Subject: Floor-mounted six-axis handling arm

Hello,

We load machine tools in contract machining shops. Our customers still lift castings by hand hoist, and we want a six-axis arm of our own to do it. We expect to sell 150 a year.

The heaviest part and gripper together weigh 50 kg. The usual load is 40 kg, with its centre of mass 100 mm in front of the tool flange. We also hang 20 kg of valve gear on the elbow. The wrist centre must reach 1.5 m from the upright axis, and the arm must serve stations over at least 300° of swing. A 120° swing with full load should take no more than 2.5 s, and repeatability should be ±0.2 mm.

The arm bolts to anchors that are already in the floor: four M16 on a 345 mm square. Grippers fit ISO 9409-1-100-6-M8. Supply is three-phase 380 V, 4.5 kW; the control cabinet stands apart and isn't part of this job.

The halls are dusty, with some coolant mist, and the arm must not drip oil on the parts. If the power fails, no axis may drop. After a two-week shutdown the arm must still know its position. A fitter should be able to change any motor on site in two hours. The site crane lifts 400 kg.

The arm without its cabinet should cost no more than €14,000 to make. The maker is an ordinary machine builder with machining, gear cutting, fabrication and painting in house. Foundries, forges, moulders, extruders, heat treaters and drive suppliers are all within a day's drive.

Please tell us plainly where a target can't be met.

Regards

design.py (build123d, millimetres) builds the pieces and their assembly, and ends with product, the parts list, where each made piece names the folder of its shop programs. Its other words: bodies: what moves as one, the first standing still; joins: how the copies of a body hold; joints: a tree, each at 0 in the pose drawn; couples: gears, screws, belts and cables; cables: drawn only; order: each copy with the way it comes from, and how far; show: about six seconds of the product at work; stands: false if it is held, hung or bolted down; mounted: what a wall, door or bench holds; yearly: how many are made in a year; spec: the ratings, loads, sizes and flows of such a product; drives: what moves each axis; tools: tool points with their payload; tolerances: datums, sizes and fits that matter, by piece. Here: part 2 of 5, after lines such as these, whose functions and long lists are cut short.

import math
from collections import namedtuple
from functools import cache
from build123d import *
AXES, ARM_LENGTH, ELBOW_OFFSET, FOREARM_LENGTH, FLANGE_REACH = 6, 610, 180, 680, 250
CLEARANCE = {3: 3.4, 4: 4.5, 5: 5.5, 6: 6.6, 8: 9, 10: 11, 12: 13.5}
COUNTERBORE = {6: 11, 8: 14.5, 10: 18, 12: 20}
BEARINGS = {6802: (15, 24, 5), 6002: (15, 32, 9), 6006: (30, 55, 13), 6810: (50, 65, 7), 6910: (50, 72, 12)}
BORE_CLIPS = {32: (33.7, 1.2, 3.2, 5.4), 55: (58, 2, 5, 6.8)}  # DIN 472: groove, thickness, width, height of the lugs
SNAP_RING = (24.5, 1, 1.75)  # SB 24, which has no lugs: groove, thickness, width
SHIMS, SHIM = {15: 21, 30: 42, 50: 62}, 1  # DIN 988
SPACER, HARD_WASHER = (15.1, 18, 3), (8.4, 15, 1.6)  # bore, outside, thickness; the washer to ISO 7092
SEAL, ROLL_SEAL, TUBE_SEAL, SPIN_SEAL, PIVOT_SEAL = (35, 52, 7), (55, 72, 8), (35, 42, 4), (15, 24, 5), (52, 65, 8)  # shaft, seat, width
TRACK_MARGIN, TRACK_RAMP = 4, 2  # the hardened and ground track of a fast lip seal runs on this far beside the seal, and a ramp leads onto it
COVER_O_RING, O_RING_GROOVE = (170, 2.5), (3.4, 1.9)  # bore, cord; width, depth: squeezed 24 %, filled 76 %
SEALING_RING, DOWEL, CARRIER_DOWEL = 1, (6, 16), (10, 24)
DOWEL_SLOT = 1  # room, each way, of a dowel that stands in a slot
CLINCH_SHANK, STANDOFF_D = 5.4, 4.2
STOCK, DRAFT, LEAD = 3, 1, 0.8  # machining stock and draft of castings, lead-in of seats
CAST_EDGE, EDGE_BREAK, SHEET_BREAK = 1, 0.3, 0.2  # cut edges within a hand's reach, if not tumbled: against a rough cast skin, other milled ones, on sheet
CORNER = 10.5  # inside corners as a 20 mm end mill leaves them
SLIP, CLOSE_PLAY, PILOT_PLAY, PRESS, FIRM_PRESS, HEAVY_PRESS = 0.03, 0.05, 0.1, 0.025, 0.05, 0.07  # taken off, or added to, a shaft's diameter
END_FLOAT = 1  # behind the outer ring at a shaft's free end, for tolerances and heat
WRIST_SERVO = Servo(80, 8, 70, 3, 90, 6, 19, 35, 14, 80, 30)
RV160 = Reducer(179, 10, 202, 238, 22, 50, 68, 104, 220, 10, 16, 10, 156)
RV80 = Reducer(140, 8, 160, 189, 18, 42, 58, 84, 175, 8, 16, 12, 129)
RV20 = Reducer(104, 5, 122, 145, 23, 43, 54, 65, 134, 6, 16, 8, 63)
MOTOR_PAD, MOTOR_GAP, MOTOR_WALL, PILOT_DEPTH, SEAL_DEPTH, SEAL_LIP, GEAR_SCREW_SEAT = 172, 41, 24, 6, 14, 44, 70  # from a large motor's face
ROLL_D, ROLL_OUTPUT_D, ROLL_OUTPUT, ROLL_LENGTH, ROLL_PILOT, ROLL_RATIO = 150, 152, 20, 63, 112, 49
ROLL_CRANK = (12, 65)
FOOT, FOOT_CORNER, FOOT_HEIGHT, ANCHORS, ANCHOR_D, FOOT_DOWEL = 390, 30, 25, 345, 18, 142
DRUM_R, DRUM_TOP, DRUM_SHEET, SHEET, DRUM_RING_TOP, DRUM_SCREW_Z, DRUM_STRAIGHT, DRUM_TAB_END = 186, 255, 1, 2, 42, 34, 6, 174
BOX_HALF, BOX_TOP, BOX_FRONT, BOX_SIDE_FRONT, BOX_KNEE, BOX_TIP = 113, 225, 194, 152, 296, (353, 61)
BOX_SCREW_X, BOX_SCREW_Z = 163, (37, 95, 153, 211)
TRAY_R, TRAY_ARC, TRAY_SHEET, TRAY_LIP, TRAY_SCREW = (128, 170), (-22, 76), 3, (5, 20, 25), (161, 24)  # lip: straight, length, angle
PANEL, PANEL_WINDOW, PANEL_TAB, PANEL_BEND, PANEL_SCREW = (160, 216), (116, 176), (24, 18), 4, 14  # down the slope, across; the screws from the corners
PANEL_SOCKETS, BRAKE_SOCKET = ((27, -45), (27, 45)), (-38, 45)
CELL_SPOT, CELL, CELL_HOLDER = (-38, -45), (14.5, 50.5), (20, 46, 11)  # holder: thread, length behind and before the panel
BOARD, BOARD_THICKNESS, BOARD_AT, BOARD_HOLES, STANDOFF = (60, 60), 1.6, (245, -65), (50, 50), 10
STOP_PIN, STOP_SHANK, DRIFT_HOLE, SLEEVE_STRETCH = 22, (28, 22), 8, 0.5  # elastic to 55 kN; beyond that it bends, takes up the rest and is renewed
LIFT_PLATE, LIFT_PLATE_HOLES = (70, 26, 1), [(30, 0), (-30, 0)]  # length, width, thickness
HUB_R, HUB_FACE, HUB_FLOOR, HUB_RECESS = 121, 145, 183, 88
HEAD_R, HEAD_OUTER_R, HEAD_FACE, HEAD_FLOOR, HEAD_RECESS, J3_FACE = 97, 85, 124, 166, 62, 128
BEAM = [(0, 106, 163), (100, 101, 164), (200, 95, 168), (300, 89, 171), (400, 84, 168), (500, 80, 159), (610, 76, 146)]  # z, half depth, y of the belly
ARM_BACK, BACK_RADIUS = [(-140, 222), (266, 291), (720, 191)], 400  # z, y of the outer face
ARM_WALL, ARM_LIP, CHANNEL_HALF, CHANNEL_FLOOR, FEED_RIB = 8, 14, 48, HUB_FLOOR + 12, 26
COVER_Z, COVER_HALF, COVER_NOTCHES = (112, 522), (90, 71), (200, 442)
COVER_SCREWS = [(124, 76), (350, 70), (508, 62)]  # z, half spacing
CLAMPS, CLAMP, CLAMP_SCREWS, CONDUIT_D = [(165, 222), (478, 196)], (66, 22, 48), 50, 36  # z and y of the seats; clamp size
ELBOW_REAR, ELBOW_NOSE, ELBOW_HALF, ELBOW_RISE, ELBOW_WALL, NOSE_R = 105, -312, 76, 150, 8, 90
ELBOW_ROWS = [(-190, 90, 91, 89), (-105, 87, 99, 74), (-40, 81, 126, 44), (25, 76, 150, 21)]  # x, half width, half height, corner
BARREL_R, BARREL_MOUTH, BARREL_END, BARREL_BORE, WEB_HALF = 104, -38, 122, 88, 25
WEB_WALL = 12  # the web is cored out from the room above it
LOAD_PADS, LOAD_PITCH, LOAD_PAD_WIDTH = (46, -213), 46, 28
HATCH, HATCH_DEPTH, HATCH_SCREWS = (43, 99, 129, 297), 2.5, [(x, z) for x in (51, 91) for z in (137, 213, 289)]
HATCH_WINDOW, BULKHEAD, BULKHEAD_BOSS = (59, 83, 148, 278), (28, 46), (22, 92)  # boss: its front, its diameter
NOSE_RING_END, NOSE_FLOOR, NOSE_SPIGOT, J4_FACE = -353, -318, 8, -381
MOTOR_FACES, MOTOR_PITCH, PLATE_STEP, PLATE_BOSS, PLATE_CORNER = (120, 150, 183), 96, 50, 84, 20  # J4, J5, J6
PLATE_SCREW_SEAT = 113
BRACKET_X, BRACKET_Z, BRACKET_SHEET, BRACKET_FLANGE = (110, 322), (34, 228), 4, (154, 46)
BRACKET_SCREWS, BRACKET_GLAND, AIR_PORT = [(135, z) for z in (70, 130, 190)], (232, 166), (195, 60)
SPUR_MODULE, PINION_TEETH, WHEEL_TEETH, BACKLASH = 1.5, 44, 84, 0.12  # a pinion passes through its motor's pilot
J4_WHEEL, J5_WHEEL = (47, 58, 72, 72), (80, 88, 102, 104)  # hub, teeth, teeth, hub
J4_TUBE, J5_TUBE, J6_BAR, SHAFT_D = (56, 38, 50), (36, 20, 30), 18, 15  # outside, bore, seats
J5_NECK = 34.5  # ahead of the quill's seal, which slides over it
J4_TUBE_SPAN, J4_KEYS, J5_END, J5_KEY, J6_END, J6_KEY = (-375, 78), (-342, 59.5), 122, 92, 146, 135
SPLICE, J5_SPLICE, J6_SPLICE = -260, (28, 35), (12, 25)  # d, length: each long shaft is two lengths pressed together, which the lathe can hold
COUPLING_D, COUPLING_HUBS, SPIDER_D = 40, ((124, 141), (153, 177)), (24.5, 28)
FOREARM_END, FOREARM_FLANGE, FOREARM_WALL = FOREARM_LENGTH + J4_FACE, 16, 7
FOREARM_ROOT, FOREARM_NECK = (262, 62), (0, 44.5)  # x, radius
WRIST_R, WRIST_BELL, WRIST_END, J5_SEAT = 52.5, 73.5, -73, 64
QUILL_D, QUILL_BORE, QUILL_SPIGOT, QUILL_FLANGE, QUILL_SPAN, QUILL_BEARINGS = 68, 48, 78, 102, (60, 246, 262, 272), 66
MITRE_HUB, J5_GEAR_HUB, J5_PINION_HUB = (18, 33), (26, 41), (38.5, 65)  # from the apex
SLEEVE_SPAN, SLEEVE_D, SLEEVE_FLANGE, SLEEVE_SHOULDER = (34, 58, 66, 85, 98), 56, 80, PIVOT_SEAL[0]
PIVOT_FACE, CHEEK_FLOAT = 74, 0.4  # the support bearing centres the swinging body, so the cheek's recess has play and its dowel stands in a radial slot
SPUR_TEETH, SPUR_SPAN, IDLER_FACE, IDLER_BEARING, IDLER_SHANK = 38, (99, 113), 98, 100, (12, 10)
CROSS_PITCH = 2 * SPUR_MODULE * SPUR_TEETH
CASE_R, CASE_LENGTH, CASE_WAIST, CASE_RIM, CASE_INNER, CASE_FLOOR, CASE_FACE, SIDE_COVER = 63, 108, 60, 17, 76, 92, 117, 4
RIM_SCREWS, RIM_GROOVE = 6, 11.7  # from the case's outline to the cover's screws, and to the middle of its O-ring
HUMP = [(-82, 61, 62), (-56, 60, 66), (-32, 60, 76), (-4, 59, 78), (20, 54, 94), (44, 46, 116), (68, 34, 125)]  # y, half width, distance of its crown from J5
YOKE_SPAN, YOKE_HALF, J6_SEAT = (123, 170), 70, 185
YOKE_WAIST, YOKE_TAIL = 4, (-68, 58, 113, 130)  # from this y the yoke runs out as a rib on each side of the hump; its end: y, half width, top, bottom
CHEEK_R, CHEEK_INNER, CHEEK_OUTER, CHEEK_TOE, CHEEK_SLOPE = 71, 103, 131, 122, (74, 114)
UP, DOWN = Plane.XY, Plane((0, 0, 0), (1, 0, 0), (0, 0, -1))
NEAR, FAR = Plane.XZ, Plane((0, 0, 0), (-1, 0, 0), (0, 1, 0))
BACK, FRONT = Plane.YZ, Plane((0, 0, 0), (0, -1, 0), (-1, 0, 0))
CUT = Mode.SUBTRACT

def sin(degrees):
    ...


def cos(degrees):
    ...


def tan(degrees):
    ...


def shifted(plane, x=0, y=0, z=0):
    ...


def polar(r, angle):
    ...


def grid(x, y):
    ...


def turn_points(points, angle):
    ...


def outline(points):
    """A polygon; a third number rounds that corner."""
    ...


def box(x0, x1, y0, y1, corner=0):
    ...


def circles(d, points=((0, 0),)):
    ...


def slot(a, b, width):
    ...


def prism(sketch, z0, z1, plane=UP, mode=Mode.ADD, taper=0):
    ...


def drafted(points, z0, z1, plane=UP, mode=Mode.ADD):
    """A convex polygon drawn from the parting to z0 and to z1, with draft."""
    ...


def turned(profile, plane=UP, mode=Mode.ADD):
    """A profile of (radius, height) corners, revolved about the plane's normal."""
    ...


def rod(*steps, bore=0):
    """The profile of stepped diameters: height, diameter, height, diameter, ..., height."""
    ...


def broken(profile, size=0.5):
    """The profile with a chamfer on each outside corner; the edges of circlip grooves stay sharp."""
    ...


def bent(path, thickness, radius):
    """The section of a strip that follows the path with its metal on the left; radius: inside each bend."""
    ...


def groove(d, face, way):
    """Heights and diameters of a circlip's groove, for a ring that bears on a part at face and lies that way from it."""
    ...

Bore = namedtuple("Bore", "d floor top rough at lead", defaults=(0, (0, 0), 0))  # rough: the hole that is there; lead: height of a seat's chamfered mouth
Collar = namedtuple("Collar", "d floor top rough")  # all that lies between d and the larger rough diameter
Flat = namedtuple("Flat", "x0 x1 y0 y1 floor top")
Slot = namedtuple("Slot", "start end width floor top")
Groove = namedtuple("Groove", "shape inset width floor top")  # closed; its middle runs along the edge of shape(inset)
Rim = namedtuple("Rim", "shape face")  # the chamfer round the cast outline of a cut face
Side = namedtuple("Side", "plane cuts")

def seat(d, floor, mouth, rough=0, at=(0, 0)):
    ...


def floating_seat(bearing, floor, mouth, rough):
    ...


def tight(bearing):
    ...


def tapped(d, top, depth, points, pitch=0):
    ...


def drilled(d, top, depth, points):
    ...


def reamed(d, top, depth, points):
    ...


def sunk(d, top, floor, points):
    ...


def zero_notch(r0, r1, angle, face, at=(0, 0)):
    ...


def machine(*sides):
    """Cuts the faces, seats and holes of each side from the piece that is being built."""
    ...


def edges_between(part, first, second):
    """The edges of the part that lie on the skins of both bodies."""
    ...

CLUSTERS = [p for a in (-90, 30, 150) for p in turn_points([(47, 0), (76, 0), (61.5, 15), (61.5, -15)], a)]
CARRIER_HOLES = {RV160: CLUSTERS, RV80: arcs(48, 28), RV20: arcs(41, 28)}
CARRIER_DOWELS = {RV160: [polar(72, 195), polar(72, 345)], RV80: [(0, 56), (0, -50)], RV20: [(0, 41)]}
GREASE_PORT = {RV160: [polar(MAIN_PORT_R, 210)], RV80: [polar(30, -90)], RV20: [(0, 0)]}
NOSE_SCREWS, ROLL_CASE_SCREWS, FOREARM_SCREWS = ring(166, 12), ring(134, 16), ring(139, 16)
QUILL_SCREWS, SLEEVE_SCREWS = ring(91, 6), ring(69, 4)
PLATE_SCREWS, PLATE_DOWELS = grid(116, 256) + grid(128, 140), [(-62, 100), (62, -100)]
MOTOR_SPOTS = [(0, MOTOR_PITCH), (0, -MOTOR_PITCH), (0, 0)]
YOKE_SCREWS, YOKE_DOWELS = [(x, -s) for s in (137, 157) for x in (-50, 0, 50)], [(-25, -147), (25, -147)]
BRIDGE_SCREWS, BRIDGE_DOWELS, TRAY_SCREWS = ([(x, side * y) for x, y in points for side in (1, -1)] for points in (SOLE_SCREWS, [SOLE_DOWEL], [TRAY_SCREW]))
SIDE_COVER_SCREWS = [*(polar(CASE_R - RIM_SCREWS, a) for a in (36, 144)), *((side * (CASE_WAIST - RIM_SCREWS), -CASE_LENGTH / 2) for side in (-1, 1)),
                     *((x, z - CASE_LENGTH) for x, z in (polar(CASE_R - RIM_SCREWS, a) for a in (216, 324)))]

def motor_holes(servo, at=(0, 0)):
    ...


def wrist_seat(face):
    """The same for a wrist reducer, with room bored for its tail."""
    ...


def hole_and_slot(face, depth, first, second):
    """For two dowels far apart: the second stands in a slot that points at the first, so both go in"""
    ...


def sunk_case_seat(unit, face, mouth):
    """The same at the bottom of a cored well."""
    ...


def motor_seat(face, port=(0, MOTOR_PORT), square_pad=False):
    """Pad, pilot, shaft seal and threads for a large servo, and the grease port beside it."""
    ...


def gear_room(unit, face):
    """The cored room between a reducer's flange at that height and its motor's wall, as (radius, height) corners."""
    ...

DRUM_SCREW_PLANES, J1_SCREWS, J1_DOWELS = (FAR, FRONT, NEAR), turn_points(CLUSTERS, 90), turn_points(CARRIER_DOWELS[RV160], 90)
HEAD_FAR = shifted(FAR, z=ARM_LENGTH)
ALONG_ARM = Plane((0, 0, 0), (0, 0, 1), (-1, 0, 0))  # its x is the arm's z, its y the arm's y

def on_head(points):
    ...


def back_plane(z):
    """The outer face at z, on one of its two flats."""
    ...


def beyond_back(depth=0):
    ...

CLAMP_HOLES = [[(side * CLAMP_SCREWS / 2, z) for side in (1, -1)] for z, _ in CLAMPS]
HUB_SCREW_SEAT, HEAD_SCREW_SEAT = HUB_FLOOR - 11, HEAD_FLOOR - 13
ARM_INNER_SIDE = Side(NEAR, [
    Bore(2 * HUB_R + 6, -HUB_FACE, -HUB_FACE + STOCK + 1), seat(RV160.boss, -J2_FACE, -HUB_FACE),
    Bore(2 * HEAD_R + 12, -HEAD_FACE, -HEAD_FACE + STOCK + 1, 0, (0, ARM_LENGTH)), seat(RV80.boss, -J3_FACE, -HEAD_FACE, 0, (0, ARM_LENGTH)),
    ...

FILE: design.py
ARM_OUTER_SIDE = Side(FAR, [
    sunk(COUNTERBORE[10], HUB_FLOOR + 2, HUB_SCREW_SEAT, CLUSTERS), sunk(COUNTERBORE[RV80.carrier_screw], HEAD_FLOOR + 2, HEAD_SCREW_SEAT, on_head(CARRIER_HOLES[RV80])),
    sunk(COUNTERBORE[10], HUB_FLOOR, HUB_FLOOR - 1, GREASE_PORT[RV160]), tapped(10, HUB_FLOOR - 1, 10, GREASE_PORT[RV160], 1),
    sunk(COUNTERBORE[10], HEAD_FLOOR, HEAD_FLOOR - 1, on_head(GREASE_PORT[RV80])), tapped(10, HEAD_FLOOR - 1, 10, on_head(GREASE_PORT[RV80]), 1),
    *[cut for (z, y), holes in zip(CLAMPS, CLAMP_HOLES) for cut in (Flat(-38, 38, z - 15, z + 15, y, y + STOCK + 1), tapped(6, y, 14, holes))]])
ARM_COVER_HOLES = [Side(back_plane(z), [tapped(5, 0, 9, [(half, 0), (-half, 0)])]) for z, half in COVER_SCREWS]


def beam_section(z, half, belly, wall=0):
    """Flat front and rear, full corners, and a belly that is crowned from the parting."""
    x, y, corner = half - wall, belly + wall, 40 - wall
    return Plane.XY.offset(z) * outline([(-x, 330), (-x, y + 3, corner), (0, y), (x, y + 3, corner), (x, 330)])


@cache
def arm_outer():
    with BuildPart() as arm:
        loft([beam_section(*row) for row in BEAM])
        turned([(0, HUB_FACE - STOCK), (HUB_R, HUB_FACE - STOCK), (HUB_R, 190, 200), (HUB_R - 9, 335), (0, 335)], FAR)
        turned([(0, HEAD_FACE - STOCK), (HEAD_R, HEAD_FACE - STOCK), (HEAD_R, 158, 14), (HEAD_OUTER_R, 176, 14), (HEAD_OUTER_R, 335), (0, 335)], HEAD_FAR)
        fillet(edges().filter_by(lambda e: e.bounding_box().size.Y > 60 and 30 < e.center().Z < ARM_LENGTH - 10 and abs(e.center().X) > 50 and e.bounding_box().size.Z < 60), 12)
        prism(beyond_back(), -150, 150, ALONG_ARM, CUT)
        back = beyond_back()
        fillet(edges().filter_by(lambda e: all(back.wire().distance_to((p.Z, p.Y)) < 0.01 for p in (e @ 0.2, e @ 0.8)) and e.bounding_box().size.Z > 0.01), 6)
    return arm.part


@cache
def arm_room():
    with BuildPart() as room:
        loft([beam_section(*row, ARM_WALL) for row in BEAM])
        prism(beyond_back(ARM_LIP), -150, 150, ALONG_ARM, CUT)
        prism(circles(2 * HUB_R + 8), 100, 350, FAR, CUT)
        prism(circles(2 * HEAD_R + 8), 100, 350, HEAD_FAR, CUT)
        prism(box(-CHANNEL_HALF, CHANNEL_HALF, 40, ARM_LENGTH - 20), CHANNEL_FLOOR, 310, FAR)
        for plane, floor, r in ((FAR, HUB_FLOOR, HUB_RECESS), (HEAD_FAR, HEAD_FLOOR, HEAD_RECESS)):
            turned([(0, floor), (r - 1, floor, 4), (r + 5, 312), (0, 312)], plane)
        for (z, y), hub in zip(CLAMPS, (HUB_R, ARM_LENGTH - HEAD_R)):  # each clamp's boss, and the rib through which its hub feeds it
            prism(box(-34, 34, z - 11, z + 11, 6), 150, y + STOCK, FAR, CUT)
            prism(box(-FEED_RIB / 2, FEED_RIB / 2, *sorted((z, hub))), 150, CHANNEL_FLOOR, FAR, CUT)
    return room.part


def make_lower_arm():
    with BuildPart() as arm:
        add(arm_outer())
        add(arm_room(), mode=CUT)
        machine(ARM_INNER_SIDE, ARM_OUTER_SIDE, *ARM_COVER_HOLES)
    return arm.part


# ================================================================ elbow housing
def elbow_outline(x, wall=0):
    """A round nose that flows into the square gear case."""
    (x0, *first), (x1, *last) = ELBOW_ROWS[0], ELBOW_ROWS[-1]
    knots = [(x0 - 60, *first), *ELBOW_ROWS, (x1 + 40, *last)]

    def at(u):
        u = min(max(u, knots[0][0]), knots[-1][0])
        a, b = next((a, b) for a, b in zip(knots, knots[1:]) if u <= b[0])
        return [p + (q - p) * (u - a[0]) / (b[0] - a[0]) for p, q in zip(a[1:], b[1:])]

    half, rise, corner = (sum(column) / 9 - wall for column in zip(*(at(x + 6 * k) for k in range(-4, 5))))
    eave = rise - (half - corner) * tan(DRAFT) - corner * tan(DRAFT)
    return outline([(half, -eave, corner), (half, eave, corner), (0, rise), (-half, eave, corner), (-half, -eave, corner), (0, -rise)])


J3_SEAT = J3_FACE - RV80.flange_to
J3_MOTOR = J3_FACE - RV80.length - MOTOR_GAP
J4_BACK, J4_FRONT = (shifted(plane, z=ELBOW_OFFSET) for plane in (BACK, FRONT))
ELBOW_TOP = ELBOW_OFFSET + ELBOW_RISE
J4_BEARING = BULKHEAD[1] - BEARINGS[6910][2]
ROLL_SEAL_SEAT, HATCH_FLOOR = J4_BEARING - END_FLOAT - ROLL_SEAL[2], ELBOW_HALF - HATCH_DEPTH
PORT_X, OIL_LEVEL, BREATHER_Z, OIL_DRAIN_X = 80, ELBOW_OFFSET - 55, ELBOW_OFFSET + 30, 127  # the wheels dip 10 mm; the breather lies between them, above the oil however the forearm points
ELBOW_PORTS = [(-PORT_X, OIL_LEVEL), (-PORT_X, BREATHER_Z)]  # on the far side
LOAD_PAD = slot((LOAD_PADS[1], -LOAD_PITCH), (LOAD_PADS[1], LOAD_PITCH), LOAD_PAD_WIDTH)
ELBOW_REAR_SIDE = Side(J4_BACK, [
    Flat(-ELBOW_HALF - 6, ELBOW_HALF + 6, -ELBOW_OFFSET - 30, ELBOW_RISE + 6, ELBOW_REAR, ELBOW_REAR + STOCK + 5),
    Bore(BULKHEAD_BOSS[1] + 6, BULKHEAD[1], BULKHEAD[1] + STOCK + 1, 56), seat(ROLL_SEAL[1], ROLL_SEAL_SEAT, BULKHEAD[1], 56), Bore(62, BULKHEAD_BOSS[0] - 1, ROLL_SEAL_SEAT + 1, 56),
    tapped(6, ELBOW_REAR, 14, PLATE_SCREWS), reamed(6, ELBOW_REAR, 9, PLATE_DOWELS), Rim(elbow_outline(ELBOW_REAR), ELBOW_REAR)])
ELBOW_NOSE_SIDE = Side(J4_FRONT, [
    Bore(2 * NOSE_R + 12, -ELBOW_NOSE, -ELBOW_NOSE + STOCK + 5, 140), seat(ROLL_OUTPUT_D, -ELBOW_NOSE - 18, -ELBOW_NOSE, 146), tapped(6, -ELBOW_NOSE, 16, NOSE_SCREWS),
    Rim(elbow_outline(ELBOW_NOSE), -ELBOW_NOSE)])
ELBOW_ARM_SIDE = Side(FAR, [
    Bore(2 * BARREL_R + 10, BARREL_END, BARREL_END + STOCK + 1, 180), *sunk_case_seat(RV80, J3_SEAT, BARREL_END), zero_notch(RV80.flange / 2 - 2, BARREL_R + 3, 180, BARREL_END),
    Rim(circles(2 * (BARREL_R - BARREL_END * tan(DRAFT))), BARREL_END)])
ELBOW_MOTOR_SIDE = Side(NEAR, [
    *motor_seat(-J3_MOTOR), Flat(*HATCH, HATCH_FLOOR, ELBOW_HALF + 1), Flat(*HATCH_WINDOW, 40, HATCH_FLOOR + 0.5), tapped(4, HATCH_FLOOR, 7.5, HATCH_SCREWS)])
ELBOW_TOP_SIDE = Side(UP, [
    Flat(LOAD_PADS[1] - 20, LOAD_PADS[1] + 20, -70, 70, ELBOW_TOP, ELBOW_TOP + STOCK + 1), Rim(LOAD_PAD, ELBOW_TOP),
    *[tapped(8, ELBOW_TOP, 14, [(x, k * LOAD_PITCH) for k in (-1, 0, 1)]) for x in LOAD_PADS]])
ELBOW_FILLER = Side(FAR, [sunk(COUNTERBORE[10], ELBOW_HALF, ELBOW_HALF - 1, ELBOW_PORTS), tapped(10, ELBOW_HALF - 1, 10, ELBOW_PORTS, 1), drilled(6, ELBOW_HALF, 34, ELBOW_PORTS)])


def elbow_loft(x0, x1, wall=0, mode=Mode.ADD):
    count = round((x1 - x0) / 24)
    return loft([J4_BACK.offset(x) * elbow_outline(x, wall) for x in (x0 + (x1 - x0) * k / count for k in range(count + 1))], mode=mode)


def web_corners(inset=0):
    """The web leaves the barrel at its chin and rises at 45 degrees into the body."""
    chin = polar(BARREL_R - 1 - inset, 225)
    return [chin, (0, 0), (0, 120), (chin[0] + chin[1] - 120, 120)]


@cache
def elbow_outer():
    chin = web_corners()[0]
    with BuildPart() as elbow:
        body = elbow_loft(ELBOW_NOSE - STOCK, ELBOW_REAR + STOCK)
        with BuildPart(mode=Mode.PRIVATE) as pad:
            prism(LOAD_PAD, ELBOW_OFFSET + 20, ELBOW_TOP + STOCK)
        add(pad.part)
        fillet(edges_between(elbow, body, pad.part), 7)
        with BuildPart():
            drafted(web_corners(), -WEB_HALF, WEB_HALF, NEAR)
            fillet(edges().filter_by(lambda e: abs(e.center().Y) > WEB_HALF - 1 and e.center().X < chin[0] - 5 and e.center().Z < 100), 9)
        flesh = elbow.part
        barrel = turned([(0, BARREL_MOUTH), (BARREL_R + BARREL_MOUTH * tan(DRAFT), BARREL_MOUTH, 7), (BARREL_R, 0), (BARREL_R - BARREL_END * tan(DRAFT), BARREL_END + STOCK), (0, BARREL_END + STOCK)], FAR)
        wall = J3_MOTOR - STOCK
        turned([(0, -ELBOW_HALF - 24), (BARREL_R + 10, -ELBOW_HALF - 24), (BARREL_BORE + 1, BARREL_MOUTH + 4, 20), (BARREL_BORE, wall, 2), (0, wall)], FAR, CUT)
        fillet(edges_between(elbow, flesh, barrel), 5)
    return elbow.part


@cache
def elbow_room():
    wheel, pinion = SPUR_MODULE * WHEEL_TEETH / 2 + 5.5, SPUR_MODULE * PINION_TEETH / 2 + 11
    with BuildPart() as room:
        elbow_loft(ELBOW_NOSE + 24, BULKHEAD[0], ELBOW_WALL)
        for x in LOAD_PADS[1:]:
            prism(box(x - 14, x + 14, -60, 60), ELBOW_TOP - 56, ELBOW_TOP, mode=CUT)
        with BuildSketch(NEAR) as hollow:  # in the web
            add(outline(web_corners(WEB_WALL)))
            Circle(BARREL_R, mode=CUT)
            fillet(hollow.vertices().sort_by(Axis.Y)[0], 5)
        extrude(amount=WEB_HALF - WEB_WALL, both=True)
        turned(rod(ELBOW_NOSE - 9, 146, ELBOW_NOSE + 30, 56, BULKHEAD[1] + 9), J4_BACK)
        with BuildPart():  # gear room
            with BuildSketch(J4_BACK.offset(BULKHEAD[1] - 2)):
                Circle(wheel)
                with Locations((0, MOTOR_PITCH), (0, -MOTOR_PITCH)):
                    Circle(pinion)
                make_hull()
            extrude(amount=ELBOW_REAR + 11 - BULKHEAD[1])
            prism(box(LOAD_PADS[0] - 12, LOAD_PADS[0] + 7, -60, 60), ELBOW_TOP - 24, ELBOW_TOP, mode=CUT)
        turned(rod(*BULKHEAD_BOSS, BULKHEAD[1] + STOCK, bore=56), J4_BACK, CUT)
        prism(box(0, FEED_RIB, -ELBOW_OFFSET / 2 - 10, -BULKHEAD_BOSS[1] / 3), BULKHEAD_BOSS[0], BULKHEAD[0] + 1, J4_BACK, CUT)  # the rib through which the barrel feeds that boss
        turned([(0, -ELBOW_HALF - 24), (BARREL_R + 18, -ELBOW_HALF - 24), (BARREL_BORE + 8, BARREL_MOUTH + 8), (BARREL_BORE + 8, 50), (BARREL_R - 3, 50), (BARREL_R - 3, 100), (0, 100)], FAR, CUT)
        turned([(0, J3_MOTOR - 12), (18, J3_MOTOR - 12), *gear_room(RV80, J3_SEAT)[::-1], (RV80.flange / 2 - 2, J3_SEAT + STOCK), (RV80.flange / 2 - 2, BARREL_END + 9), (0, BARREL_END + 9)], FAR)
    return room.part


def make_elbow_housing():
    with BuildPart() as elbow:
        add(elbow_outer())
        add(elbow_room(), mode=CUT)
        machine(ELBOW_REAR_SIDE, ELBOW_NOSE_SIDE, ELBOW_ARM_SIDE, ELBOW_MOTOR_SIDE, ELBOW_TOP_SIDE, ELBOW_FILLER)
    return elbow.part


# ================================================================ forearm
FOREARM_SCREW_SEAT = FOREARM_END - FOREARM_FLANGE
BELL_PORT = Plane((0, 49, 0), (0, 1, 0), (-sin(22.5), 0, cos(22.5)))
FOREARM_REAR_SIDE = Side(BACK, [
    Bore(ROLL_OUTPUT_D + 16, FOREARM_END, FOREARM_END + STOCK + 5, 90), seat(ROLL_PILOT, FOREARM_END - 5, FOREARM_END, 100),
    Bore(QUILL_FLANGE + 4, QUILL_SPAN[2], FOREARM_END, QUILL_SPIGOT - 2 * STOCK), seat(QUILL_SPIGOT, QUILL_SPAN[1] - 14, QUILL_SPAN[2], QUILL_SPIGOT - 2 * STOCK),
    drilled(CLEARANCE[6], FOREARM_END, FOREARM_FLANGE + STOCK, FOREARM_SCREWS), zero_notch(ROLL_OUTPUT_D / 2 - 3, ROLL_OUTPUT_D / 2 + 5, 0, FOREARM_END)])
FOREARM_QUILL_HOLES = Side(BACK, [tapped(5, QUILL_SPAN[2], 12, QUILL_SCREWS)])
FOREARM_REDUCER_SIDE = Side(FAR, [
    Bore(2 * WRIST_BELL + 12, J5_SEAT, J5_SEAT + STOCK + 5, 100), *wrist_seat(J5_SEAT)])
FOREARM_SLEEVE_SIDE = Side(NEAR, [
    Bore(2 * WRIST_R + 12, -WRIST_END, -WRIST_END + STOCK + 5, 40), Bore(SLEEVE_FLANGE + 2, SLEEVE_SPAN[1], -WRIST_END + 1, SLEEVE_D - 2 * STOCK),
    seat(SLEEVE_D, 38, SLEEVE_SPAN[1], SLEEVE_D - 2 * STOCK), tapped(5, SLEEVE_SPAN[1], 12, SLEEVE_SCREWS), zero_notch(WRIST_R - 6, WRIST_R + 5, -90, -WRIST_END)])
FOREARM_FILLER = Side(BELL_PORT, [tapped(8, WRIST_BELL, 22, [(0, 0)], 1)])
FLANGE_BACK = Collar(2 * FOREARM_ROOT[1] + 2, FOREARM_SCREW_SEAT - 9, FOREARM_SCREW_SEAT, ROLL_OUTPUT_D + 10)


@cache
def forearm_outer():
    r = ROLL_OUTPUT_D / 2
    with BuildPart() as forearm:
        tube = turned([(0, 0), FOREARM_NECK[::-1], (*FOREARM_ROOT[::-1], 200), (FOREARM_ROOT[1], FOREARM_SCREW_SEAT - 6, 2), (r, FOREARM_SCREW_SEAT - 2), (r, FOREARM_END + 2), (0, FOREARM_END + 7)], BACK)
        barrel = turned([(0, WRIST_END - 7), (WRIST_R, WRIST_END - 2), (WRIST_R, 14, 30), (WRIST_BELL, 42, 12), (WRIST_BELL, J5_SEAT + 2), (0, J5_SEAT + 7)], FAR)
        fillet(edges_between(forearm, tube, barrel), 10)
    return forearm.part


@cache
def forearm_room():
    neck, root = FOREARM_NECK[1] - FOREARM_WALL + 0.5, FOREARM_ROOT[1] - FOREARM_WALL - 2
    rough = QUILL_SPIGOT / 2 - STOCK
    with BuildPart() as room:
        turned([(0, 0), (neck, 0), (root, QUILL_SPAN[1] - 20, 8), (rough, QUILL_SPAN[1] - 4), (rough, QUILL_SPAN[2] + STOCK), (50, QUILL_SPAN[2] + STOCK), (50, FOREARM_END + 12), (0, FOREARM_END + 12)], BACK)
        turned([(0, WRIST_END - 12), (SLEEVE_D / 2 - STOCK, WRIST_END - 12), (SLEEVE_D / 2 - STOCK, -41), (WRIST_R - 8, -41, 5), (WRIST_R - 8, 18, 20), (56, 38, 8), (56, J5_SEAT + 12), (0, J5_SEAT + 12)], FAR)
    return room.part


def make_forearm():
    with BuildPart() as forearm:
        add(forearm_outer())
        add(forearm_room(), mode=CUT)
        machine(FOREARM_REAR_SIDE, Side(BACK, [FLANGE_BACK]), FOREARM_REDUCER_SIDE, FOREARM_SLEEVE_SIDE, FOREARM_QUILL_HOLES, FOREARM_FILLER)
    return forearm.part


# ================================================================ swinging body: J6 runs down -z
def peanut(inset=0):
    """The outline of the gear case: two rounds and a slight waist."""
    r, waist, half = CASE_R - inset, CASE_WAIST - inset, CASE_LENGTH / 2
    hollow = (half**2 + waist**2 - r**2) / (2 * (r - waist))
    x, z = polar(r, -math.degrees(math.atan2(half, waist + hollow)))
    with BuildSketch() as sketch:
        with BuildLine():
            ThreePointArc((x, z), (0, r), (-x, z))
            ThreePointArc((-x, z), (-waist, -half), (-x, -CASE_LENGTH - z))
            ThreePointArc((-x, -CASE_LENGTH - z), (0, -CASE_LENGTH - r), (x, -CASE_LENGTH - z))
            ThreePointArc((x, -CASE_LENGTH - z), (waist, -half), (x, z))
        make_face()
    return sketch.sketch


CROSS_AT, IDLER_AT = (0, -CROSS_PITCH), (0, -CROSS_PITCH / 2)
PIVOT_SEAL_SEAT, O_RING_FLOOR = SLEEVE_SPAN[3] - END_FLOAT - PIVOT_SEAL[2], CASE_FACE - O_RING_GROOVE[1]

SWING_COVER_SIDE = Side(NEAR, [
    Flat(-CASE_R - 6, CASE_R + 6, -CASE_LENGTH - CASE_R - 6, CASE_R + 6, CASE_FACE, CASE_FACE + STOCK + 3), Groove(peanut, RIM_GROOVE, O_RING_GROOVE[0], O_RING_FLOOR, CASE_FACE + 0.5),
    seat(PIVOT_SEAL[1], PIVOT_SEAL_SEAT, CASE_FLOOR, 52), Bore(59, PIVOT_FACE - 2 * STOCK, PIVOT_SEAL_SEAT + 1, 52),
    Bore(SLEEVE_FLANGE + 2, SLEEVE_SPAN[1], CASE_FACE + 1, SLEEVE_D - 2 * STOCK, CROSS_AT), seat(SLEEVE_D, SLEEVE_SPAN[0] - 2, SLEEVE_SPAN[1], SLEEVE_D - 2 * STOCK, CROSS_AT),
    sunk(COUNTERBORE[10] + 4, CASE_FLOOR, CASE_FLOOR - 1, [IDLER_AT]), reamed(IDLER_SHANK[0], CASE_FLOOR - 1, IDLER_SHANK[1] + 0.5, [IDLER_AT])])
SWING_COVER_HOLES = Side(NEAR, [tapped(4, CASE_FACE, 10, SIDE_COVER_SCREWS), tapped(5, SLEEVE_SPAN[1], 12, [(x, z - CROSS_PITCH) for x, z in SLEEVE_SCREWS])])
SWING_CHEEK_SIDE = Side(FAR, [
    Flat(-YOKE_HALF - 6, YOKE_HALF + 6, -YOKE_SPAN[1] - 10, -YOKE_SPAN[0] + 10, CHEEK_INNER, CHEEK_INNER + STOCK + 5),
    tapped(6, CHEEK_INNER, 17, YOKE_SCREWS), reamed(6, CHEEK_INNER, 9, YOKE_DOWELS),
    Bore(2 * WRIST_R + 6, -PIVOT_FACE, -PIVOT_FACE + 2 * STOCK, 52), zero_notch(WRIST_R - 6, CASE_R + 5, 180, -PIVOT_FACE)])
SWING_PORT, CASE_PORT = shifted(BACK, z=20 - J6_SEAT), shifted(BACK, y=-(CASE_FLOOR + CASE_FACE) / 2, z=-CASE_LENGTH)  # the grease goes in at one and out at the other
SWING_FILLER, SWING_DRAIN = Side(SWING_PORT, FOREARM_FILLER.cuts), Side(CASE_PORT, [tapped(8, CASE_R, CASE_RIM + 2, [(0, 0)], 1)])
SWING_FLANGE_SIDE = Side(DOWN, [Bore(2 * WRIST_BELL + 1, J6_SEAT, J6_SEAT + STOCK + 5, 100), *wrist_seat(J6_SEAT), zero_notch(WRIST_BELL - 2, WRIST_BELL + 5, 0, J6_SEAT)])


def hump_section(y, half, crown):
    """Over the second pair of mitre gears."""
    rise = (YOKE_SPAN[1] - 2 - crown) / 2
    with BuildSketch(NEAR.offset(-y)) as sketch:
        with Locations((0, -crown - rise)):
            Ellipse(half, rise)
    return sketch.sketch


def yoke_section(y, half, top, bottom):
    lean = half * tan(DRAFT)
    return NEAR.offset(-y) * outline([(0, -top), (-half, -top - lean, 7), (-half, lean - bottom, 7), (0, -bottom), (half, lean - bottom, 7), (half, -top - lean, 7)])


@cache
def swing_outer():
    top, end = YOKE_SPAN[0], CHEEK_INNER + STOCK + 1
    with BuildPart() as swing:
        prism(peanut(), CASE_INNER - 3, CASE_FACE + 9, NEAR)
        drafted([(-CASE_INNER, 80), (-CASE_FACE - STOCK - 1, 80), (-CASE_FACE - STOCK - 1, -210), (-CASE_INNER, -210)], -70, 70, BACK, Mode.INTERSECT)
        fillet(edges().filter_by(lambda e: e.bounding_box().min.Y > -CASE_INNER - 3 and abs(e.center().X) > 1), 4)
        with BuildPart():  # the yoke across to the cheek
            loft([yoke_section(end + 5, YOKE_HALF, *YOKE_SPAN), yoke_section(YOKE_WAIST, YOKE_HALF, *YOKE_SPAN), yoke_section(*YOKE_TAIL)], ruled=True)
            drafted([(-90, -100), (end, -100), (end, -180), (-90, -180)], -YOKE_HALF - 5, YOKE_HALF + 5, BACK, Mode.INTERSECT)
        with BuildPart() as bell:
            turned([(0, top + 1), (WRIST_BELL - 9, top + 2, 14), (WRIST_BELL, top + 14, 16), (WRIST_BELL, J6_SEAT + 9), (0, J6_SEAT + 9)], DOWN)
            drafted([(-90, -100), (90, -100), (90, -J6_SEAT - STOCK - 1), (-90, -J6_SEAT - STOCK - 1)], -90, 90, BACK, Mode.INTERSECT)
        hump = loft([hump_section(*row) for row in HUMP])
        with BuildPart():  # the boss about the pivot
            turned([(0, PIVOT_FACE - 9), (WRIST_R, PIVOT_FACE - 9), (WRIST_R + 1, CASE_INNER + 4), (0, CASE_INNER + 4)], NEAR)
            drafted([(STOCK + 1 - PIVOT_FACE, 80), (-90, 80), (-90, -80), (STOCK + 1 - PIVOT_FACE, -80)], -80, 80, BACK, Mode.INTERSECT)
        fillet(edges_between(swing, hump, bell.part), 6)
    return swing.part


@cache
def swing_room():
    with BuildPart() as room:
        prism(peanut(CASE_RIM), CASE_FLOOR, CASE_FACE + 9, NEAR)
        prism(circles(52), PIVOT_FACE - 2 * STOCK, CASE_FLOOR + 1, NEAR)
        turned([(0, -10), (28.5, -10, 12), (28.5, SLEEVE_SPAN[0] - 1), (SLEEVE_D / 2 - STOCK, SLEEVE_SPAN[0] + 1), (SLEEVE_D / 2 - STOCK, CASE_FLOOR + 1), (0, CASE_FLOOR + 1)], shifted(NEAR, z=-CROSS_PITCH))
        turned([(0, CROSS_PITCH), (20, CROSS_PITCH), (31, CROSS_PITCH + 14, 8), (31, 159), (56, 159, 2), (56, J6_SEAT + 12), (0, J6_SEAT + 12)], DOWN)
    return room.part


def make_swing_body():
    with BuildPart() as swing:
        add(swing_outer())
        add(swing_room(), mode=CUT)
        machine(SWING_COVER_SIDE, SWING_COVER_HOLES, SWING_CHEEK_SIDE, SWING_FLANGE_SIDE, SWING_FILLER, SWING_DRAIN)
    return swing.part


# ================================================================ cheek and covers of the wrist
CHEEK_SCREW_SEAT, CHEEK_PLUG_SEAT, YOKE_SCREW_SEAT, J5_FACE = CHEEK_OUTER - 10, CHEEK_OUTER - 4, CHEEK_TOE - 6.5, J5_SEAT + RV20.flange_to
CHEEK_INNER_SIDE = Side(NEAR, [
    Flat(-CHEEK_R - 8, CHEEK_R + 8, -YOKE_SPAN[1] - 8, CHEEK_R + 8, -CHEEK_INNER, -CHEEK_INNER + STOCK + 1), seat(RV20.boss + CHEEK_FLOAT, -J5_FACE, -CHEEK_INNER),
    *[Slot((x, z - DOWEL_SLOT), (x, z + DOWEL_SLOT), DOWEL[0], -J5_FACE - DOWEL[1] / 2 - 1, -J5_FACE + 0.5) for x, z in CARRIER_DOWELS[RV20]],
    drilled(CLEARANCE[8], -CHEEK_INNER, CHEEK_OUTER - CHEEK_INNER, CARRIER_HOLES[RV20]), drilled(CLEARANCE[6], -CHEEK_INNER, CHEEK_TOE - CHEEK_INNER, YOKE_SCREWS),
    reamed(6, -CHEEK_INNER, CHEEK_TOE - CHEEK_INNER + 1, YOKE_DOWELS)])
CHEEK_OUTER_SIDE = Side(FAR, [
    sunk(HARD_WASHER[1] + 1, CHEEK_OUTER, CHEEK_SCREW_SEAT, CARRIER_HOLES[RV20]), sunk(COUNTERBORE[6], CHEEK_TOE, YOKE_SCREW_SEAT, YOKE_SCREWS),
    sunk(16, CHEEK_OUTER, CHEEK_PLUG_SEAT, GREASE_PORT[RV20]), tapped(10, CHEEK_PLUG_SEAT, 23, GREASE_PORT[RV20], 1)])


@cache
def cheek_casting():
    r, toe = CHEEK_R + 0.5, -YOKE_SPAN[1]
    with BuildPart() as cheek:
        with BuildSketch() as shape:
            Circle(r)
            add(box(-r, r, toe, 0))
            fillet(shape.vertices().group_by(Axis.Y)[0], 9)
        prism(shape.sketch, CHEEK_INNER - STOCK, CHEEK_OUTER, FAR, taper=1.5 * DRAFT)
        prism(outline([(CHEEK_OUTER + 5, -CHEEK_SLOPE[0] + 22), (CHEEK_OUTER + 5, toe - 5), (CHEEK_TOE, toe - 5), (CHEEK_TOE, -CHEEK_SLOPE[1])]), -80, 80, BACK, CUT)
        fillet(edges().filter_by(lambda e: e.bounding_box().min.Y > CHEEK_TOE - 0.1 and (e.bounding_box().size.X < 100 or not -CHEEK_SLOPE[1] - 1 < e.center().Z < -1)), 4)
    return cheek.part


def make_cheek():
    with BuildPart() as cheek:
        add(cheek_casting())
        machine(CHEEK_INNER_SIDE, CHEEK_OUTER_SIDE)
    return cheek.part


def make_side_cover():
    """It lies on the metal of the rim, and is thick enough to keep the O-ring squeezed between its six screws."""
    with BuildPart() as cover:
        prism(peanut(), 0, SIDE_COVER)
        prism(circles(CLEARANCE[4], SIDE_COVER_SCREWS), 0, SIDE_COVER, mode=CUT)
    return cover.part


# ================================================================ sheet metal
DRUM_BEND, DRUM_TAB = DRUM_SHEET, BOX_HALF + SHEET + DRUM_SHEET
DRUM_OPEN = math.degrees(math.asin((DRUM_TAB + DRUM_BEND) / math.hypot(DRUM_R + DRUM_SHEET + DRUM_BEND, DRUM_STRAIGHT))
                         + math.atan2(DRUM_STRAIGHT, DRUM_R + DRUM_SHEET + DRUM_BEND))  # half the angle that the connector box takes
DRUM_KNUCKLE = turn_points([(DRUM_R + DRUM_SHEET + DRUM_BEND, -DRUM_STRAIGHT)], DRUM_OPEN)[0]


def make_drum_guard():
    """One thin strip, which two hands spring open to take it off the finished robot."""
    def side(r, bend, way):
        x, y = DRUM_KNUCKLE
        points = [polar(r, DRUM_OPEN), turn_points([(r, -DRUM_STRAIGHT)], DRUM_OPEN)[0], (x - bend * cos(45 + DRUM_OPEN / 2), y - bend * sin(45 + DRUM_OPEN / 2)), (x, y - bend), (DRUM_TAB_END, y - bend)]
        return [(px, way * py) for px, py in points]

    with BuildPart() as drum:
        with BuildSketch(UP.offset(FOOT_HEIGHT)):
            with BuildLine():
                for r, bend in ((DRUM_R, DRUM_BEND + DRUM_SHEET), (DRUM_R + DRUM_SHEET, DRUM_BEND)):
                    ThreePointArc(polar(r, DRUM_OPEN), (-r, 0), polar(r, -DRUM_OPEN))
                    for way in (1, -1):
                        p = side(r, bend, way)
                        Line(p[0], p[1])
                        ThreePointArc(*p[1:4])
                        Line(p[3], p[4])
                for way in (1, -1):
                    Line((DRUM_TAB_END, way * (BOX_HALF + SHEET)), (DRUM_TAB_END, way * DRUM_TAB))
            make_face()
        extrude(amount=DRUM_TOP - FOOT_HEIGHT)
        prism(box(BOX_SIDE_FRONT, DRUM_TAB_END, -DRUM_R, DRUM_R), BOX_TOP, DRUM_TOP, mode=CUT)  # above the box the tabs are short, clear of the turret's buffer
        chamfer([e for e in edges().filter_by(Axis.Z) if e.center().X > BOX_SIDE_FRONT - 0.01 and abs(abs(e.center().Y) - DRUM_TAB) < 0.01], SHEET_BREAK)
        prism(circles(CLEARANCE[5], [(BOX_SCREW_X, z) for z in BOX_SCREW_Z]), -130, 130, NEAR, CUT)
        for plane in DRUM_SCREW_PLANES:
            prism(circles(CLEARANCE[5], [(0, DRUM_SCREW_Z)]), DRUM_R - 2, DRUM_R + 4, plane, CUT)
    return drum.part


BIG_SOCKET, SMALL_SOCKET, GLAND_THREAD, AIR_THREAD = 40, 22, 36, 12  # threads
BOX_PATH = [(BOX_FRONT, FOOT_HEIGHT), (BOX_KNEE, FOOT_HEIGHT), BOX_TIP, (BOX_KNEE, BOX_TOP), (BOX_FRONT, BOX_TOP)]
BOX_SLOPE = Vector(BOX_TIP[0] - BOX_KNEE, 0, BOX_TIP[1] - BOX_TOP)
PANEL_PLANE = Plane(Vector(BOX_KNEE, 0, BOX_TOP) + BOX_SLOPE / 2, BOX_SLOPE, (-BOX_SLOPE.Z, 0, BOX_SLOPE.X))
BOX_CHIN = Vector(BOX_KNEE - BOX_TIP[0], 0, FOOT_HEIGHT - BOX_TIP[1])
TAB_PLANES = [Plane((BOX_KNEE, 0, BOX_TOP), (-1, 0, 0), (0, 0, 1)), Plane((BOX_TIP[0], 0, BOX_TIP[1]), BOX_CHIN, (-BOX_CHIN.Z, 0, BOX_CHIN.X))]  # roof and chin, from their corners
PANEL_SCREWS = [(PANEL_SCREW, side * (PANEL[1] - PANEL_TAB[1]) / 2) for side in (1, -1)]
PANEL_HOLES = ((BIG_SOCKET + 0.5, PANEL_SOCKETS), (SMALL_SOCKET + 0.5, [BRAKE_SOCKET]), (CELL_HOLDER[0] + 0.5, [CELL_SPOT]))
BOARD_POSTS = [(BOARD_AT[0] + x, BOARD_AT[1] + y) for x, y in grid(*BOARD_HOLES)]


def make_box_wrap():
    with BuildPart() as wrap:
        prism(bent(BOX_PATH, SHEET, SHEET), -BOX_HALF, BOX_HALF, NEAR)
        prism(box(-PANEL_WINDOW[0] / 2, PANEL_WINDOW[0] / 2, -PANEL_WINDOW[1] / 2, PANEL_WINDOW[1] / 2, 8), -3, 1, PANEL_PLANE, CUT)
        for plane in TAB_PLANES:
            prism(circles(CLINCH_SHANK, PANEL_SCREWS), -3, 1, plane, CUT)
        prism(circles(STANDOFF_D, BOARD_POSTS), FOOT_HEIGHT, FOOT_HEIGHT + SHEET, mode=CUT)
    return wrap.part


def make_box_side():
    with BuildPart() as side:
        prism(outline([(BOX_SIDE_FRONT, FOOT_HEIGHT), *[(*p, 2 * SHEET) for p in BOX_PATH[1:4]], (BOX_SIDE_FRONT, BOX_TOP)]), 0, SHEET)
        prism(circles(CLEARANCE[5], [(BOX_SCREW_X, z) for z in BOX_SCREW_Z]), 0, SHEET, mode=CUT)
    return side.part


def make_connector_panel():
    """Its four tabs reach round the corners of the box."""
    roof, chin = (plane.from_local_coords((PANEL_TAB[0], 0)) for plane in TAB_PLANES)
    between = PANEL[1] / 2 - PANEL_TAB[1]
    with BuildPart() as panel:
        prism(bent([(roof.X, roof.Z), (BOX_KNEE, BOX_TOP), BOX_TIP, (chin.X, chin.Z)], SHEET, PANEL_BEND), -PANEL[1] / 2, PANEL[1] / 2, NEAR)
        for end in (1, -1):
            prism(box(end * PANEL[0] / 2, end * PANEL[0], -between, between), -40, SHEET + 1, PANEL_PLANE, CUT)
        for plane in TAB_PLANES:
            prism(circles(CLEARANCE[4], PANEL_SCREWS), -1, SHEET + 1, plane, CUT)
        for d, points in PANEL_HOLES:
            prism(circles(d, points), -1, SHEET + 1, PANEL_PLANE, CUT)
    return panel.part


def tray_outline():
    with BuildSketch() as sketch:
        Circle(TRAY_R[1])
        Circle(TRAY_R[0], mode=CUT)
        add(outline([(0, 0), *[polar(2 * TRAY_R[1], angle) for angle in TRAY_ARC]]), mode=Mode.INTERSECT)
        add(circles(CLEARANCE[5], TRAY_SCREWS), mode=CUT)
    return sketch.sketch


def make_cable_tray():
    """It carries the upper run of J1's loop; its ends slope away, so that the conduit slides on"""
    straight, length, slope = TRAY_LIP
    lip = bent([(0, 0), (straight, 0), (straight + length * cos(slope), -length * sin(slope))], TRAY_SHEET, TRAY_SHEET)
    with BuildPart() as tray:
        prism(tray_outline(), 0, TRAY_SHEET)
        for angle, way in zip(TRAY_ARC, (-1, 1)):
            prism(lip, way * TRAY_R[0], way * TRAY_R[1], Plane((0, 0, 0), (*polar(way, angle + 90), 0), (*polar(way, angle), 0)))
    return tray.part


def make_elbow_cover():
    """It closes the window through which the first stages of J4 and J5 are seen."""
    x0, x1, z0, z1 = HATCH
    with BuildPart() as cover:
        prism(box(x0 + 0.5, x1 - 0.5, z0 + 0.5, z1 - 0.5, CORNER - 0.5), 0, SHEET)
        prism(circles(CLEARANCE[4], HATCH_SCREWS), 0, SHEET, mode=CUT)
    return cover.part


def cover_outline():
    """The arm cover seen square to the arm, as (z, x)."""
    (z0, z1), (wide, narrow), notch = COVER_Z, COVER_HALF, CHANNEL_HALF - 2
    with BuildSketch() as sketch:
        add(outline([(z0, -wide, 6), (z1, -narrow, 6), (z1, narrow, 6), (z0, wide, 6)]))
        add(slot((z0 - 50, 0), (COVER_NOTCHES[0] - notch, 0), 2 * notch), mode=CUT)
        add(slot((COVER_NOTCHES[1] + notch, 0), (z1 + 50, 0), 2 * notch), mode=CUT)
    return sketch.sketch


def make_arm_cover():
    with BuildPart() as cover:
        strip = prism(bent(ARM_BACK, SHEET, BACK_RADIUS), -100, 100, ALONG_ARM)
        trim = prism(cover_outline(), 150, 330, Plane((0, 0, 0), (0, 0, 1), (0, 1, 0)), Mode.INTERSECT)
        chamfer(edges_between(cover, strip, trim), SHEET_BREAK)
        for z, half in COVER_SCREWS:
            prism(circles(CLEARANCE[5], [(half, 0), (-half, 0)]), -1, SHEET + 1, back_plane(z), CUT)
    return cover.part


def make_lifting_plate():
    """It shows the transport pose and the slinging; the engraving isn't drawn"""
    length, width, thickness = LIFT_PLATE
    with BuildPart() as plate:
        prism(box(-length / 2, length / 2, -width / 2, width / 2, 4), 0, thickness)
        prism(circles(CLEARANCE[4], LIFT_PLATE_HOLES), 0, thickness, mode=CUT)
    return plate.part


def make_cable_bracket():
    (x0, x1), (z0, z1), (start, edge), t = BRACKET_X, BRACKET_Z, BRACKET_FLANGE, BRACKET_SHEET
    with BuildPart() as bracket:
        prism(bent([(ELBOW_HALF + t, z0), (ELBOW_HALF + t, z1), (edge, z1)], t, t), start, x1, BACK)
        prism(box(x0, start, z0, z1 - 3 * t), -ELBOW_HALF - t, -ELBOW_HALF, NEAR)
        prism(circles(CLEARANCE[6], BRACKET_SCREWS), -90, -70, NEAR, CUT)
        prism(circles(GLAND_THREAD + 0.5, [BRACKET_GLAND]), -90, -70, NEAR, CUT)
        prism(circles(AIR_THREAD + 0.5, [AIR_PORT]), z1 - t, z1, mode=CUT)
    return bracket.part


# ================================================================ motor plate and board
# The motor plate lies about the forearm's axis; its heights are the elbow's x.
PLATE_TOP, PLATE_BEARING = MOTOR_FACES[2], ELBOW_REAR + BEARINGS[6006][2]
PLATE_FRONT_SIDE = Side(DOWN, [
    Bore(48, -PLATE_BEARING - 22, -ELBOW_REAR + 1), floating_seat(6006, -PLATE_BEARING, -ELBOW_REAR, 48),
    drilled(CLEARANCE[6], -ELBOW_REAR, PLATE_SCREW_SEAT - ELBOW_REAR + 1, PLATE_SCREWS), *hole_and_slot(-ELBOW_REAR, 8, *[(x, -y) for x, y in PLATE_DOWELS])])
PLATE_STEPS = [
    Flat(-90, 90, PLATE_STEP, ELBOW_RISE + 10, MOTOR_FACES[0], PLATE_TOP + 3), Flat(-90, 90, -ELBOW_RISE - 10, -PLATE_BOSS / 2, MOTOR_FACES[1], PLATE_TOP + 3),
    Flat(-90, 90, PLATE_BOSS / 2, PLATE_STEP + 44, MOTOR_FACES[1], PLATE_TOP + 3),
    *[Flat(*sorted((side * PLATE_BOSS / 2, side * (PLATE_BOSS / 2 + 50))), -PLATE_STEP - 6, PLATE_STEP + 6, MOTOR_FACES[1], PLATE_TOP + 3) for side in (1, -1)]]
PLATE_REAR_SIDE = Side(UP, [
    *[seat(WRIST_SERVO.pilot, ELBOW_REAR - 1, face, 0, at) for face, at in zip(MOTOR_FACES, MOTOR_SPOTS[:2])],
    Bore(48, PLATE_BEARING + 21, PLATE_TOP + 1), seat(WRIST_SERVO.pilot, PLATE_TOP - 4, PLATE_TOP, 48),
    *[tapped(6, face, min(13, face - ELBOW_REAR - 5), motor_holes(WRIST_SERVO, at)) for face, at in zip(MOTOR_FACES, MOTOR_SPOTS)],
    sunk(COUNTERBORE[6], MOTOR_FACES[0], PLATE_SCREW_SEAT, [p for p in PLATE_SCREWS if p[1] > 0]), sunk(COUNTERBORE[6], MOTOR_FACES[1], PLATE_SCREW_SEAT, [p for p in PLATE_SCREWS if p[1] < 0])])
PLATE_EDGE_SIDE = Side(BACK, [tapped(6, ELBOW_HALF, 12, [(z - ELBOW_OFFSET, x) for x, z in BRACKET_SCREWS])])
PLATE_DRAIN = Side(NEAR, [tapped(8, ELBOW_RISE, 21, [(0, OIL_DRAIN_X)], 1)])  # from below, into the bore round the J5 pinion


def plate_outline():
    return box(-ELBOW_HALF, ELBOW_HALF, -ELBOW_RISE, ELBOW_RISE, PLATE_CORNER)


def make_motor_plate():
    with BuildPart() as plate:
        prism(plate_outline(), ELBOW_REAR, PLATE_TOP)
        machine(Side(UP, PLATE_STEPS), PLATE_FRONT_SIDE, PLATE_REAR_SIDE, PLATE_EDGE_SIDE, PLATE_DRAIN)
    return plate.part


def make_battery_board():
    with BuildPart() as board:
        prism(box(-BOARD[0] / 2, BOARD[0] / 2, -BOARD[1] / 2, BOARD[1] / 2), 0, BOARD_THICKNESS)
        prism(circles(3.2, grid(*BOARD_HOLES)), 0, BOARD_THICKNESS, mode=CUT)
    return board.part


# ================================================================ turned pieces: each about z, with the heights that it has in the robot
def sleeve(outside, inside):
    """A hollow profile from the steps of its outside and of its bore."""
    return broken(rod(*outside)[1:-1] + rod(*inside)[-2:0:-1])


def ramped(profile, *steps):
    """The profile with the small steps beside a seal's track drawn out to ramps: diameter beside the track, height, way."""
    moved = {(d / 2, z): z + way * TRACK_RAMP for d, z, way in steps}
    return [(r, moved.get((r, z), z)) for r, z in profile]


def grooved(d, face, way):
    low, floor, high = groove(d, face, way)
    return (d, low, floor, high, d)


def clip_groove(d, face, way):
    floor, thickness, *_ = BORE_CLIPS[d]
    return (*sorted((face, face + way * (thickness + 0.1))), floor)


WRIST_X = -FOREARM_LENGTH
SMALL_BEARING = BEARINGS[6802][2]
TUBE_NOSE = MITRE_HUB[1] + SHIM
CROSS_BEARINGS = (SLEEVE_SPAN[0], SLEEVE_SPAN[4] - BEARINGS[6002][2])
CROSS_KEYS = (sum(MITRE_HUB) / 2, sum(SPUR_SPAN) / 2)
QUILL_SHOULDER, J5_PINION_KEY = QUILL_BEARINGS + 2 * BEARINGS[6006][2], 53
IDLER_CLIP = IDLER_BEARING + BEARINGS[6002][2]
J6_FACE = J6_SEAT + RV20.flange_to
FLANGE_BACK_FACE, FLANGE_SCREW_SEAT = J6_FACE - RV20.nose + 1, FLANGE_REACH - 9
J4_SHOULDER, STOP_NECK = J4_FACE + ROLL_CRANK[1], (STOP_SHANK[0] - STOP_PIN) / 2
TUBE_SEAL_SEAT, SPIN_SEAL_SEAT, SOCKET_FLOOR = J4_TUBE_SPAN[1] - TUBE_SEAL[2], J5_END - SPIN_SEAL[2], SPLICE - J5_SPLICE[1] - END_FLOAT
# The spin shaft's front bearing locates it, between a shoulder and a snap ring; the one at its splice and the rear one float in the pitch tube.
FRONT_BEARING, SPIN_SPLICE, REAR_BEARING = WRIST_X + TUBE_NOSE + SPACER[2], SOCKET_FLOOR - SMALL_BEARING, SPIN_SEAL_SEAT - END_FLOAT - SMALL_BEARING
# Seal tracks, induction hardened and plunge-ground to Ra 0.4 in one holding with the bearing seats: from, to
ROLL_TRACK, TUBE_TRACK, SPIN_TRACK = (ROLL_SEAL_SEAT - TRACK_MARGIN, J4_BEARING), (TUBE_SEAL_SEAT - TRACK_MARGIN, J5_WHEEL[0]), (SPIN_SEAL_SEAT - END_FLOAT, COUPLING_HUBS[0][0])
QUILL_TRACK = (WRIST_X + QUILL_SPAN[3] - SEAL[2] - TRACK_MARGIN, WRIST_X + QUILL_SPAN[3] + TRACK_MARGIN)

NOSE_RING = sleeve((-ELBOW_NOSE - NOSE_SPIGOT, ROLL_OUTPUT_D - PILOT_PLAY, -ELBOW_NOSE, 2 * NOSE_R, -NOSE_RING_END), (-ELBOW_NOSE - NOSE_SPIGOT, 116, -NOSE_FLOOR, ROLL_D, -NOSE_RING_END))
NOSE_RING_HOLES = Side(UP, [drilled(CLEARANCE[6], -NOSE_RING_END, ELBOW_NOSE - NOSE_RING_END, NOSE_SCREWS), drilled(CLEARANCE[6], -NOSE_FLOOR, ELBOW_NOSE + NOSE_SPIGOT - NOSE_FLOOR, ROLL_CASE_SCREWS),
                            zero_notch(ROLL_D / 2 - 3, NOSE_R + 5, 180, -NOSE_RING_END)])
ROLL_TUBE = ramped(sleeve(
    (J4_TUBE_SPAN[0], *grooved(J4_TUBE[2], J4_FACE + ROLL_CRANK[0], -1), J4_SHOULDER, J4_TUBE[0], ROLL_TRACK[0], ROLL_SEAL[0], J4_BEARING, *grooved(J4_TUBE[2], J4_WHEEL[3], 1), J4_TUBE_SPAN[1]),
    (J4_TUBE_SPAN[0], J4_TUBE[1], TUBE_SEAL_SEAT, TUBE_SEAL[1], J4_TUBE_SPAN[1])), (J4_TUBE[0], ROLL_TRACK[0], -1))
PITCH_FRONT_TUBE = ramped(sleeve(
    (WRIST_X + TUBE_NOSE, *grooved(J5_TUBE[2], WRIST_X + J5_PINION_HUB[0], -1), WRIST_X + QUILL_SHOULDER, J5_NECK, QUILL_TRACK[0], SEAL[0], QUILL_TRACK[1], J5_TUBE[0], SPLICE),
    (WRIST_X + TUBE_NOSE, tight(6802), FRONT_BEARING - SNAP_RING[1] - 0.1, SNAP_RING[0], FRONT_BEARING, tight(6802), FRONT_BEARING + SMALL_BEARING, J5_TUBE[1],
     SPIN_SPLICE - END_FLOAT, BEARINGS[6802][1], SOCKET_FLOOR, J5_SPLICE[0], SPLICE)), (J5_NECK, QUILL_TRACK[0], -1), (J5_TUBE[0], QUILL_TRACK[1], 1))
PITCH_REAR_TUBE = ramped(sleeve(
    (SPLICE - J5_SPLICE[1], J5_SPLICE[0] + HEAVY_PRESS, SPLICE, J5_TUBE[0], TUBE_TRACK[0], TUBE_SEAL[0], J5_WHEEL[0], *grooved(J5_TUBE[2], PLATE_BEARING, 1), J5_END),
    (SPLICE - J5_SPLICE[1], J5_TUBE[1], REAR_BEARING - END_FLOAT, BEARINGS[6802][1], J5_END)), (J5_TUBE[0], TUBE_TRACK[0], -1))
SPIN_FRONT_SHAFT = broken([*rod(WRIST_X + MITRE_HUB[0] - 2.5, *grooved(SHAFT_D, WRIST_X + MITRE_HUB[0], -1), FRONT_BEARING + SMALL_BEARING, J6_BAR, SPIN_SPLICE)[:-1],
                           (J6_SPLICE[0] / 2 + 0.5, SPIN_SPLICE), (0, SPIN_SPLICE - J6_SPLICE[0] / 2 - 0.5)])
SPIN_SOCKET, SPIN_SPIGOT = reamed(J6_SPLICE[0], SPIN_SPLICE, J6_SPLICE[1] + 1, [(0, 0)]), J6_SPLICE[0] + PRESS
SPIN_REAR_SHAFT = broken(rod(SPIN_SPLICE - J6_SPLICE[1], SPIN_SPIGOT, SPIN_SPLICE, SHAFT_D, SOCKET_FLOOR, J6_BAR, REAR_BEARING, SHAFT_D, J6_END))
QUILL_GROOVE, IDLER_GROOVE = clip_groove(55, QUILL_BEARINGS, -1), clip_groove(32, IDLER_CLIP, 1)

QUILL = sleeve((QUILL_SPAN[0], QUILL_D, QUILL_SPAN[1], QUILL_SPIGOT - SLIP, QUILL_SPAN[2], QUILL_FLANGE, QUILL_SPAN[3]),
               (QUILL_SPAN[0], 55, QUILL_GROOVE[0], QUILL_GROOVE[2], QUILL_GROOVE[1], 55, QUILL_SHOULDER, QUILL_BORE, QUILL_SPAN[3] - SEAL[2], SEAL[1], QUILL_SPAN[3]))
QUILL_HOLES = Side(UP, [drilled(CLEARANCE[5], QUILL_SPAN[3], QUILL_SPAN[3] - QUILL_SPAN[2], QUILL_SCREWS)])
